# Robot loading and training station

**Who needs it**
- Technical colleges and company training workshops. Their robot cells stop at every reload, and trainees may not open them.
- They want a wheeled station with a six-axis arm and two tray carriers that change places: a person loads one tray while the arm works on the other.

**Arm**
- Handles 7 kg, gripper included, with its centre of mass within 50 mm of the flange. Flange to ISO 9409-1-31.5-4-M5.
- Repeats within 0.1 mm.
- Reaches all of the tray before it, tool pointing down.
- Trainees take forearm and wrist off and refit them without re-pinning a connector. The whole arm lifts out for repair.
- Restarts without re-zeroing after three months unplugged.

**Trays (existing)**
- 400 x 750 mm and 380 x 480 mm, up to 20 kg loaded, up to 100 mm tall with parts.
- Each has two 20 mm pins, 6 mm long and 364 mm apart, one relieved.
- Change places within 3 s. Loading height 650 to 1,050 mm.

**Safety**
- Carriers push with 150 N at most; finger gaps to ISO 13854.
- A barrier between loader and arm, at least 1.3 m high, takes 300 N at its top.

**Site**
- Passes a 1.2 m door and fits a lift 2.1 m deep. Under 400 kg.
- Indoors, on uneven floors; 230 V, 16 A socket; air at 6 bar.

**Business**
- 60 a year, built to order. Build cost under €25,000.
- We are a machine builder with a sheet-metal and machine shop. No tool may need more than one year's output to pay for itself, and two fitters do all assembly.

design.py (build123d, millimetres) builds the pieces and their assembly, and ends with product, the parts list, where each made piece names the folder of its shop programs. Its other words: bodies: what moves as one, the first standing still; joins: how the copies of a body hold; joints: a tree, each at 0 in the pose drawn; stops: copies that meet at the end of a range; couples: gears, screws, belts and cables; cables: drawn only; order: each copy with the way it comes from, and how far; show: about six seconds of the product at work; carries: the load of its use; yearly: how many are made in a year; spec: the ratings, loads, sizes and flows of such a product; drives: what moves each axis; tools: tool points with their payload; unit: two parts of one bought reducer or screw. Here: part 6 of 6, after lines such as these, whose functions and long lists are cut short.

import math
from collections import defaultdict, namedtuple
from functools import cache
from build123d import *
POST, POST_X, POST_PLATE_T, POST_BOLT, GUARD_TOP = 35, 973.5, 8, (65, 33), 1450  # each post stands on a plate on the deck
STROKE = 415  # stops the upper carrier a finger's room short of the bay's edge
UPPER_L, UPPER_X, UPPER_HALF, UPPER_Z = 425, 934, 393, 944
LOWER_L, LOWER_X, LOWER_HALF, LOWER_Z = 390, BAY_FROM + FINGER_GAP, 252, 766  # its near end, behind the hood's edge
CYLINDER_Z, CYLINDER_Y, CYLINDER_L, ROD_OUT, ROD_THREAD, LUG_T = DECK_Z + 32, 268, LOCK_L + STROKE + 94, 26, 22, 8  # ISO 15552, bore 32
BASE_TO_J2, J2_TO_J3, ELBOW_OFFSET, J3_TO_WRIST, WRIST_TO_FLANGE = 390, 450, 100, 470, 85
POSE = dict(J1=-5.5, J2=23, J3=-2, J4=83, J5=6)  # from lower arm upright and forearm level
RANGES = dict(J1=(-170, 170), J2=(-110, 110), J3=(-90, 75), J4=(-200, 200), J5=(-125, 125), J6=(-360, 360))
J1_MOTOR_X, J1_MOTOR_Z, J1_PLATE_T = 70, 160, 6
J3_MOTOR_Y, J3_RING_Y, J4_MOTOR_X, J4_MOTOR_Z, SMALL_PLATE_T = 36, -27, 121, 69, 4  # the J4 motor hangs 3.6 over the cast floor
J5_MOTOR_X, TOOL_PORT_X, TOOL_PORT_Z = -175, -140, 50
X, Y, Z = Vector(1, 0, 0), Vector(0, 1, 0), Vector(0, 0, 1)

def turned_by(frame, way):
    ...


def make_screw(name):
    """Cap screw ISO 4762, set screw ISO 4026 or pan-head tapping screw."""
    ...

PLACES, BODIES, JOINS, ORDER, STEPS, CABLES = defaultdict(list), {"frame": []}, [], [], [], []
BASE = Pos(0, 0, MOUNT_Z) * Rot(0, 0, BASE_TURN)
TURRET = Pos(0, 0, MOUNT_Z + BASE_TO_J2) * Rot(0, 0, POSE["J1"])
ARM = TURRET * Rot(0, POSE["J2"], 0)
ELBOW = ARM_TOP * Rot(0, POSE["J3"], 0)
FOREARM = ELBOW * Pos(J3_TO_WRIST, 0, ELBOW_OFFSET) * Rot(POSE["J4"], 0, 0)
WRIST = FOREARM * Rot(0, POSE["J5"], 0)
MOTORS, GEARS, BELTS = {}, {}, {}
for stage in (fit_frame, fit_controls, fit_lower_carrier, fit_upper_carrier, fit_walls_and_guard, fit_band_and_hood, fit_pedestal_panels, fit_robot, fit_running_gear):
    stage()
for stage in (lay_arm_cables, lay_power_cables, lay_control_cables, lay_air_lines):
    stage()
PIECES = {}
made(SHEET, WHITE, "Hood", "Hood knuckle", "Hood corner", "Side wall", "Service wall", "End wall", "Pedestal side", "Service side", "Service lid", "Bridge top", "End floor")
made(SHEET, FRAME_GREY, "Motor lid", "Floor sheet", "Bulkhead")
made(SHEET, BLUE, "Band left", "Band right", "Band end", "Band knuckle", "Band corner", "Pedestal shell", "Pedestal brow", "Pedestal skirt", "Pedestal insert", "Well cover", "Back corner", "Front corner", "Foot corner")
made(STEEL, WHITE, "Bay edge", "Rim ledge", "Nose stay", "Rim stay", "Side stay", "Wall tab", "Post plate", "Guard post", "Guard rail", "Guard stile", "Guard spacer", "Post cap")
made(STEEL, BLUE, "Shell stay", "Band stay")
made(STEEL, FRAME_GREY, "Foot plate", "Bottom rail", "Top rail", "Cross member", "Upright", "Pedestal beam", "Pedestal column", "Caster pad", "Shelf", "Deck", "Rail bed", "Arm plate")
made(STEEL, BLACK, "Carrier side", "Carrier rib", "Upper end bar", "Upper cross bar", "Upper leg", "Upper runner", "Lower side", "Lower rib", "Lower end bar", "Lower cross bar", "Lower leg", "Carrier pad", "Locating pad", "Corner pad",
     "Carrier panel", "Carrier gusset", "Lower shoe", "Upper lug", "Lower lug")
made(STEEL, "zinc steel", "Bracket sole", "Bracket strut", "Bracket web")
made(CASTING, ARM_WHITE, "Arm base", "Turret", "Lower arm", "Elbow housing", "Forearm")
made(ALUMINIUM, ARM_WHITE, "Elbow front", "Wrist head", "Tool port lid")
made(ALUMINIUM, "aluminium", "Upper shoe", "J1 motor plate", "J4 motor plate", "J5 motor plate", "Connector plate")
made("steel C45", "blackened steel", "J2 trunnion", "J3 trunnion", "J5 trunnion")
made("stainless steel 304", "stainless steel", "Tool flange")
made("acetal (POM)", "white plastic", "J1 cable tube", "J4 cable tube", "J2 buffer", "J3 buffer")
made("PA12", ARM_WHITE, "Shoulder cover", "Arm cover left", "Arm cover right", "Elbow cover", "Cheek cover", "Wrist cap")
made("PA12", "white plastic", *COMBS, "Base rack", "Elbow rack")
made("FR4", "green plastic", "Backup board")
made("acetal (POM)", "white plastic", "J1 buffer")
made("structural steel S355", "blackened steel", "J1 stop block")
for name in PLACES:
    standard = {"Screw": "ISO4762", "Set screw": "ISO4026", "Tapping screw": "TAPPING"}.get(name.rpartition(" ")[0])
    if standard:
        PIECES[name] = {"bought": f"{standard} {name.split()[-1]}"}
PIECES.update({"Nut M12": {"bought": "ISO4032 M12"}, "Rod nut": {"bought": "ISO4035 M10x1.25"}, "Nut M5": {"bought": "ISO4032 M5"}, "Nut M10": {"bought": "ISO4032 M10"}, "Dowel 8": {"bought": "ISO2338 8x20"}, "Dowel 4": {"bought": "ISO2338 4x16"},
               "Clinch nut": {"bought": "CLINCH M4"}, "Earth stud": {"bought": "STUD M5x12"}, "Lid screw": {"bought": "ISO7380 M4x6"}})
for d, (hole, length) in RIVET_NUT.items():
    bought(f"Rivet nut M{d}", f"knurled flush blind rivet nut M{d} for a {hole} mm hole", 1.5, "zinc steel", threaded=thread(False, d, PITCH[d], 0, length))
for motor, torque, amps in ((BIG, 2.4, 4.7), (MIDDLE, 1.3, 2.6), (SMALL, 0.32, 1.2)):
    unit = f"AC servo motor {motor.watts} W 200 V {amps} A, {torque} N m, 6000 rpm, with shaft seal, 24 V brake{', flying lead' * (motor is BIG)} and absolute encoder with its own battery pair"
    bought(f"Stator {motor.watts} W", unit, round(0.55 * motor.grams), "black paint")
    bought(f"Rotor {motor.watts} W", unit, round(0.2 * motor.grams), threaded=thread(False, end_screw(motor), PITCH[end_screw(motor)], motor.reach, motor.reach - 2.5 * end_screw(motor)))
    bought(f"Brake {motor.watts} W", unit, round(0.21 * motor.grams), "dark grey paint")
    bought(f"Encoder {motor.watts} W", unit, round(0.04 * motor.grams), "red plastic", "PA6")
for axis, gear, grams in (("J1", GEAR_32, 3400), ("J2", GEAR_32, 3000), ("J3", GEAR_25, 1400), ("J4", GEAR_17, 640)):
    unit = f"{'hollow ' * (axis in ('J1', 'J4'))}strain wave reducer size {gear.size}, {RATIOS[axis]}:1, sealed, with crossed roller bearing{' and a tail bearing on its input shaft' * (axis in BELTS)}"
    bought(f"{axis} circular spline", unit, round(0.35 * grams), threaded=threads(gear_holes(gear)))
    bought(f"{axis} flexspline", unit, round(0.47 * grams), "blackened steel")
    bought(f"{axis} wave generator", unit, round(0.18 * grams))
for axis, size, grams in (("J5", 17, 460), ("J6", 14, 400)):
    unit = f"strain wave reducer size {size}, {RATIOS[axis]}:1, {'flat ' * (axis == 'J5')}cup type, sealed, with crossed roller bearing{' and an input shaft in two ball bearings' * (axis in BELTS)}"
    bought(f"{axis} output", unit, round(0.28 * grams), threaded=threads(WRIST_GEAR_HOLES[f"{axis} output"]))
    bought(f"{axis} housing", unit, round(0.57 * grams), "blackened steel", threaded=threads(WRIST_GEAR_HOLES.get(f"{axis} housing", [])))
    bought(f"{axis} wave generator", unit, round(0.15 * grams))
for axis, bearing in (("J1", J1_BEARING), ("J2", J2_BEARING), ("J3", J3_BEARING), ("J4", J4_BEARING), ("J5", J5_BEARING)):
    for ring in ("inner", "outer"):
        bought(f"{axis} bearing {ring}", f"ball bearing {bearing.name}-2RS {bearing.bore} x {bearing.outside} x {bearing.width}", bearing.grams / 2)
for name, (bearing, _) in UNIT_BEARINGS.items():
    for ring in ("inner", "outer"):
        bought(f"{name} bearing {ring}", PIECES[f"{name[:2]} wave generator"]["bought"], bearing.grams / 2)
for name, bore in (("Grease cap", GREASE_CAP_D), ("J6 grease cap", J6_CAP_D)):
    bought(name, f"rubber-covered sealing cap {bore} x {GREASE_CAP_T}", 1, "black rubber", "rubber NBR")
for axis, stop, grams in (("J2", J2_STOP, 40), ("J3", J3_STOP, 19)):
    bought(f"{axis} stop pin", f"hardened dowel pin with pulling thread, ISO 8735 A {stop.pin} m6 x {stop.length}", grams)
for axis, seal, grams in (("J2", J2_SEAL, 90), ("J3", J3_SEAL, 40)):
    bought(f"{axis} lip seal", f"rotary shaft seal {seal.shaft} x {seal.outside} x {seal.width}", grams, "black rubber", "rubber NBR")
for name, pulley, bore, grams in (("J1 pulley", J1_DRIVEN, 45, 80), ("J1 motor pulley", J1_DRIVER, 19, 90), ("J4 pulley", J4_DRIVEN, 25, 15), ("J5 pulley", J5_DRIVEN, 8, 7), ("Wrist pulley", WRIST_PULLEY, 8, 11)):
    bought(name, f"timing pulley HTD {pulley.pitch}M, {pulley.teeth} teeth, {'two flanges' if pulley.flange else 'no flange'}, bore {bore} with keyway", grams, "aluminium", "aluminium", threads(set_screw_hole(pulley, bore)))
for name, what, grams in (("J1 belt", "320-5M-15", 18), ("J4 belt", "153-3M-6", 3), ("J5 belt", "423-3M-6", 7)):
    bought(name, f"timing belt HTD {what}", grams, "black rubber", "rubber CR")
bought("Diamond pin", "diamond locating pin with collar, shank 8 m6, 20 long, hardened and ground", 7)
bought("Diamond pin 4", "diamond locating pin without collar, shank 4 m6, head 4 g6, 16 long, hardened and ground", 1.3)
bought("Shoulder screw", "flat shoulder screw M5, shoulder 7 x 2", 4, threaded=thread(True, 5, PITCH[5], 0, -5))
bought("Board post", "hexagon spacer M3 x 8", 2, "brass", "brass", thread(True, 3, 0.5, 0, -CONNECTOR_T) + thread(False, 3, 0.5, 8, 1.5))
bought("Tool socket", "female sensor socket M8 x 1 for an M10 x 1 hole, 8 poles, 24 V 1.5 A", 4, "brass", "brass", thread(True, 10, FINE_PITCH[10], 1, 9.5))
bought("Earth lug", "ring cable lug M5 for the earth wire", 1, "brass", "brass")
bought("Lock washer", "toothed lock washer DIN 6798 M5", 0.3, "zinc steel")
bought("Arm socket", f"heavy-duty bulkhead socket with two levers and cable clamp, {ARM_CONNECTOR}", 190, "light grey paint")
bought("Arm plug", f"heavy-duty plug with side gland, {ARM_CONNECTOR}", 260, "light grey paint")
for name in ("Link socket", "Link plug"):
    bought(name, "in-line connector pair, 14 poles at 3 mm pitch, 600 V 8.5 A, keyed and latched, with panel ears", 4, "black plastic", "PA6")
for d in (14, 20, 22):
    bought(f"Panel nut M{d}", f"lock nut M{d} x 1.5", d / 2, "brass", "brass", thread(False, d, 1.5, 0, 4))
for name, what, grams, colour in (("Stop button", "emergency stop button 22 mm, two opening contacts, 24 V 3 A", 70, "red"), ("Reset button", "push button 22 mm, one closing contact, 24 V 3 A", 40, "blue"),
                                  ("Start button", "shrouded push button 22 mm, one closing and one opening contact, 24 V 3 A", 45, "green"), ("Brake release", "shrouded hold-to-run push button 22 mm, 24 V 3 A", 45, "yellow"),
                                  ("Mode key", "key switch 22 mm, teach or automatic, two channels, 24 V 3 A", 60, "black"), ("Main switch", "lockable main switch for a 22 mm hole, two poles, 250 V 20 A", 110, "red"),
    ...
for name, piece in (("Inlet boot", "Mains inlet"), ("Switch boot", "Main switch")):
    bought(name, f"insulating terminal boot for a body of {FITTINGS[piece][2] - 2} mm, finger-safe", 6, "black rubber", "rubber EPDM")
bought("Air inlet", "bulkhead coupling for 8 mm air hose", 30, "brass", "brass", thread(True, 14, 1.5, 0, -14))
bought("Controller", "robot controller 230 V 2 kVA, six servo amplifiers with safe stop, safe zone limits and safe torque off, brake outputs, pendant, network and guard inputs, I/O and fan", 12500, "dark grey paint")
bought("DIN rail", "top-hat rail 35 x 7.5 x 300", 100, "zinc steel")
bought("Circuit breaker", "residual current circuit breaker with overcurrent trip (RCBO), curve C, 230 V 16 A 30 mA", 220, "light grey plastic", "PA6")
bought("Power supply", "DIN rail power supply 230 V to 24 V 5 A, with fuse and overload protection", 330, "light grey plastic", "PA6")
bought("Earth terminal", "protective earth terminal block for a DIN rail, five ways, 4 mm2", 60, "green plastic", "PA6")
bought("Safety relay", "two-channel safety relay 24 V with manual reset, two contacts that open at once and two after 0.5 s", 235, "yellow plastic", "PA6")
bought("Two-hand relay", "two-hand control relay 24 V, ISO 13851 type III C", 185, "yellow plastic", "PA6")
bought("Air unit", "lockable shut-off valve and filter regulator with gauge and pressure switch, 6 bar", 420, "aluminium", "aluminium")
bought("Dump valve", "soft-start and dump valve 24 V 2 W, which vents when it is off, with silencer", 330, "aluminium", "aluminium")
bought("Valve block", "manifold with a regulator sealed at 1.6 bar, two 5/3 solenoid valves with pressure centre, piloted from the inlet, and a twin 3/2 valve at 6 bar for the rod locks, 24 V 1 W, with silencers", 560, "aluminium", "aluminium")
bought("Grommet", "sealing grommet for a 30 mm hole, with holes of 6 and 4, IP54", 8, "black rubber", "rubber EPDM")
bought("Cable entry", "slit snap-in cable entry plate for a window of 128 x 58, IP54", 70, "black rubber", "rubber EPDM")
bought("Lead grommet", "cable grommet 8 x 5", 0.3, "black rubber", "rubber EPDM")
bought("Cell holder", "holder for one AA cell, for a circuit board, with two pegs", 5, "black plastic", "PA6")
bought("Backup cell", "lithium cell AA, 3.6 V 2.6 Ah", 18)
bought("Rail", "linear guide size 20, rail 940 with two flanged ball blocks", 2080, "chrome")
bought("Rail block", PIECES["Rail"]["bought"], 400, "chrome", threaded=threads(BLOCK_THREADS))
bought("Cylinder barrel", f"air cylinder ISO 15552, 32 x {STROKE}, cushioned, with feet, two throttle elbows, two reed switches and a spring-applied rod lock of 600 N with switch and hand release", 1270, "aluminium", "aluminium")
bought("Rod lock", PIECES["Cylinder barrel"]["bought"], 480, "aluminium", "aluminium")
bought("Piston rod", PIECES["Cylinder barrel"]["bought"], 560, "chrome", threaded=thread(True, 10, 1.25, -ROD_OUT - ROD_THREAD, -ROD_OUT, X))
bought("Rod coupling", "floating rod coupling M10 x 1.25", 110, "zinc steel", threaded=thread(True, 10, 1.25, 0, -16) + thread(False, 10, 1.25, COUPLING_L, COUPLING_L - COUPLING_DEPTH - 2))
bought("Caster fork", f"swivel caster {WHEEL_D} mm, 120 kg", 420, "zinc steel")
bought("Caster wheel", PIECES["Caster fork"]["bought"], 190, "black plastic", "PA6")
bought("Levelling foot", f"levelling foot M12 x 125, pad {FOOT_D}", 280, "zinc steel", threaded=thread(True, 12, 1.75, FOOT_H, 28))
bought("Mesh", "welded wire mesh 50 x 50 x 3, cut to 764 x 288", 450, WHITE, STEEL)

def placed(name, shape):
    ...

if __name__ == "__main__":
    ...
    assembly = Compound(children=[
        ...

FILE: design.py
        *placed("Screw M4x12", make_screw("Screw M4x12")),  # Screw M4x12
        *placed("Screw M4x16", make_screw("Screw M4x16")),  # Screw M4x16
        *placed("Screw M4x20", make_screw("Screw M4x20")),  # Screw M4x20
        *placed("Screw M4x30", make_screw("Screw M4x30")),  # Screw M4x30
        *placed("Screw M5x6", make_screw("Screw M5x6")),  # Screw M5x6
        *placed("Screw M5x8", make_screw("Screw M5x8")),  # Screw M5x8
        *placed("Screw M5x10", make_screw("Screw M5x10")),  # Screw M5x10
        *placed("Screw M5x12", make_screw("Screw M5x12")),  # Screw M5x12
        *placed("Screw M5x16", make_screw("Screw M5x16")),  # Screw M5x16
        *placed("Screw M5x25", make_screw("Screw M5x25")),  # Screw M5x25
        *placed("Screw M5x30", make_screw("Screw M5x30")),  # Screw M5x30
        *placed("Screw M5x50", make_screw("Screw M5x50")),  # Screw M5x50
        *placed("Screw M6x10", make_screw("Screw M6x10")),  # Screw M6x10
        *placed("Screw M6x12", make_screw("Screw M6x12")),  # Screw M6x12
        *placed("Screw M6x14", make_screw("Screw M6x14")),  # Screw M6x14
        *placed("Screw M6x16", make_screw("Screw M6x16")),  # Screw M6x16
        *placed("Screw M6x20", make_screw("Screw M6x20")),  # Screw M6x20
        *placed("Screw M10x30", make_screw("Screw M10x30")),  # Screw M10x30
        *placed("Set screw M10x50", make_screw("Set screw M10x50")),  # Set screw M10x50
        *placed("Set screw M3x3", make_screw("Set screw M3x3")),  # Set screw M3x3
        *placed("Set screw M3x5", make_screw("Set screw M3x5")),  # Set screw M3x5
        *placed("Set screw M5x6", make_screw("Set screw M5x6")),  # Set screw M5x6
        *placed("Set screw M5x12", make_screw("Set screw M5x12")),  # Set screw M5x12
        *placed("Tapping screw 2.9x16", make_screw("Tapping screw 2.9x16")),  # Tapping screw 2.9x16
    ])


def hinge(name, on, moves, frame, axis, span=None):
    joint = {"name": name, "type": "hinge", "on": on, "moves": moves, "at": tuple(frame.position), "axis": tuple(turned_by(frame, axis))}
    if name == "J2":  # its whole range is free once the arm has turned off the cabinet; over the cabinet the controller's zone limits stop it sooner
        joint["after"] = {"J1": -90 - POSE["J1"]}
    return {**joint, "range": [end - POSE.get(name, 0) for end in span]} if span else joint


AXES = {"J1": ("frame", "turret", TURRET, Z), "J2": ("turret", "lower arm", ARM, Y), "J3": ("lower arm", "elbow", ELBOW, Y),
        "J4": ("elbow", "forearm", FOREARM, X), "J5": ("forearm", "wrist", WRIST, Y), "J6": ("wrist", "flange", WRIST, X)}
# rated and peak N m, degrees a second; the motor's body; turns of the wave generator for one of the joint
DRIVES = {"J1": (150, 330, 300, "frame", -80), "J2": (178, 400, 288, "lower arm", 100), "J3": (78, 175, 360, "elbow", 80), "J4": (18, 44, 450, "elbow", -50), "J5": (19, 29, 450, "forearm", -80), "J6": (9, 23, 720, "wrist", -50)}
MOTOR_AT = {"J1": BASE * Pos(J1_MOTOR_X, 0, J1_MOTOR_Z), "J4": ELBOW * Pos(J4_MOTOR_X, 0, J4_MOTOR_Z), "J5": FOREARM * Pos(J5_MOTOR_X, 0, 0)}

product = {
    "name": "Six-axis arm on a two-carrier shuttle workstation",
    "yearly": 60,
    "pieces": PIECES,
    "bodies": {**BODIES, "frame": []},
    "joins": JOINS,
    "joints": [*(hinge(name, *axis, RANGES[name]) for name, axis in AXES.items()),
               *(hinge(f"{name} motor", DRIVES[name][3], f"{name} rotor", MOTOR_AT.get(name, axis[2]), axis[3]) for name, axis in AXES.items()),
               *(hinge(f"{name} input", DRIVES[name][3], f"{name} input", *AXES[name][2:4]) for name in BELTS),
               {"name": "lower slide", "type": "slide", "on": "frame", "moves": "lower carrier", "at": [LOWER_X, 0, CYLINDER_Z], "axis": [1, 0, 0], "range": [0, STROKE]},
               {"name": "upper slide", "type": "slide", "on": "frame", "moves": "upper carrier", "at": [UPPER_X, CYLINDER_Y, CYLINDER_Z], "axis": [1, 0, 0], "range": [-STROKE, 0]}],
    "stops": [{"joint": joint, "at": at, "between": [f"Piston rod-{k}", f"Cylinder barrel-{k}"]} for joint, k, ends in (("lower slide", 1, (0, STROKE)), ("upper slide", 2, (-STROKE, 0))) for at in ends],
    "couples": [*({"follows": f"{name} {'input' if name in BELTS else 'motor'}", "drive": name, "ratio": DRIVES[name][4], "between": GEARS[name][:2], "unit": True} for name in AXES),
                *({"follows": f"{name} motor", "drive": f"{name} input", "between": [driver, driven], "belt": belt} for name, (driver, driven, belt) in BELTS.items())],
    "drives": [*({"joint": name, "by": MOTORS[name][:2], "rated": rated, "peak": peak, "speed": speed, "brake": True} for name, (rated, peak, speed, _, _) in DRIVES.items()),
               *({"joint": joint, "by": [f"Cylinder barrel-{k}", f"Piston rod-{k}"], "rated": 111, "peak": 129, "speed": 300, "brake": True} for joint, k in (("lower slide", 1), ("upper slide", 2)))],
    "tools": [{"on": "Tool flange-1", "at": tuple((WRIST * Pos(WRIST_TO_FLANGE, 0, 0)).position), "payload_kg": 7}],
    # A tray of 20 kg on each carrier
    "carries": [{"on": [f"Carrier pad-{k}" for k in range(1, 5)], "newtons": 200}, {"on": [f"Corner pad-{k}" for k in range(1, 5)], "newtons": 200}],
    # Rails and what hangs on them:
    #   230 V, 16 A: mains inlet > main switch > circuit breaker > controller and power supply, 1.5 mm2. Boots shroud the terminals of inlet and switch.
    #     Deck, walls, bulkhead, floor sheet, shelf and end floor close the compartment; its 3 m2 of steel shed the controller's 200 W at 12 K.
    #   Earth: inlet > earth terminal > controller, power supply and shelf > stud in the end wall; through both arm cables to each motor and to a lug on the connector plate.
    #     The other panels carry nothing above 24 V, and are bonded by their screws on masked seats.
    #   325 V link in the controller, six amplifiers: J1 and J2 4.7 A rated, 14 A peak (0.75 mm2); J3 2.6 A, 8 A (0.5 mm2); J4 to J6 1.2 A, 3.6 A (0.25 mm2).
    #     Two 16 mm cables join controller and base. Each connector has 9 phases and 6 brake cores on its 20 power contacts;
    #     12 encoder cores, 3 screens and, on the second, 8 for the tool on its 25 signal contacts.
    #     In the arm each motor has loose ETFE wires in a greased braided sleeve, which twist and bend freely: three phases and earth (1.5, 1.3 or 1.1 across), two for the brake (0.9),
    #     a screened encoder quad (2.6) and the encoder's battery pair (0.7); that fills 43, 53 and 57% of the 7, 6 and 5.5 mm sleeves, and 13 of an in-line connector's 14 poles.
    #     All seven runs unplug in the base, so the J1 belt slips over their ends; those of J5, J6 and the tool also in the elbow, which frees the J4 belt and the forearm;
    #     the J2 motor's lead under the shoulder cover. The runs are drawn through once, with bare crimp contacts, which then click into these connectors.
    #   24 V, 5 A from the power supply, of which 4.2 A are asked: six brake outputs (2 x 0.45, 4 x 0.3 A), two relays (0.2 A), dump valve (0.1 A), carrier and lock valves (4 x 0.05 A at a time),
    #     inputs for four reed switches, two lock switches, pressure switch, mode key and brake release (0.1 A), the pendant (0.5 A), the guard socket (0.5 A) and the tool socket on the forearm (0.5 A). The controller has its own fan.
    #   5 V, 0.6 A from the controller, by the quads (5 V, 0 V, data pair): six absolute encoders. None of it passes the backup board.
    #   3.6 V cell on the backup board > a pair of its own to each encoder, which joins its run at the connector in the base: 3.3 V and 6 x 0.06 mA, ten months of power-off from 2.6 Ah.
    #   Both stop buttons > two channels of the safety relay. At once it cuts the dump valve and the carrier valves, so that the rod locks clamp and the cylinders vent,
    #     and the amplifiers brake the arm (stop category 1, 0.35 s for J2 stretched with 7 kg); after 0.5 s it opens safe torque off and the brakes close. The reset button closes it again.
    #   Guard socket > two channels of the controller's protective stop, for the site's fence switch, light curtain or scanner. Automatic mode runs only while both are closed, and no bridging cap is supplied.
    #     In that mode the safe zone limits keep arm and tool on their own side of the guard's posts, away from the tray that is being loaded.
    #   Carriers: controller's outputs > two-hand relay > carrier and lock valves. They move only while both start buttons are held.
    #     On release the rod lock clamps with 600 N, without air or power: it stops a loaded carrier within 17 mm, and holds it at the end of its stroke. The arm enters once reed and lock switch report so.
    #   Teaching: mode key, and a pendant with its own stop and enabling switch. The brake release at the pedestal lifts the brake of the axis chosen, without drive power.
    #   Air, 6 bar: inlet > lockable filter regulator > dump valve > valve block > one hose to each rod lock, and at 1.6 bar two to each cylinder; 129 N out and 111 N in, under the 150 N allowed for unguarded motion.
    #     At rest, and on soft start, the valves' centres fill both chambers, so every stroke starts against back pressure and the throttles hold it to 0.3 m/s (0.4 at most, under 3 J).
    "cables": CABLES,
    "order": ORDER,
    "show": [{"move": {"J4": -83, "J5": 50, "J3": 8, "J2": 6}, "seconds": 1.2},
             {"move": {"J2": 21, "J3": 12, "J5": 36, "J6": 90}, "seconds": 1},
             {"move": {"J2": -14, "J3": 4, "J5": 70}, "seconds": 0.8},
             {"move": {"J1": -80, "J2": 12, "J5": 50, "J6": -180, "lower slide": STROKE, "upper slide": -STROKE}, "seconds": 1.6},
             {"move": {"J1": 0, "J2": 0, "J3": 0, "J4": 0, "J5": 0, "J6": 0, "lower slide": 0, "upper slide": 0}, "seconds": 1.6}],
    "spec": {"grams": 333000, "volts": 230, "watts": 2000, "loads": [{"on": "Guard rail-2", "newtons": 300, "way": [-1, 0, 0], "at": [POST_X, 0, GUARD_TOP]}]},
}
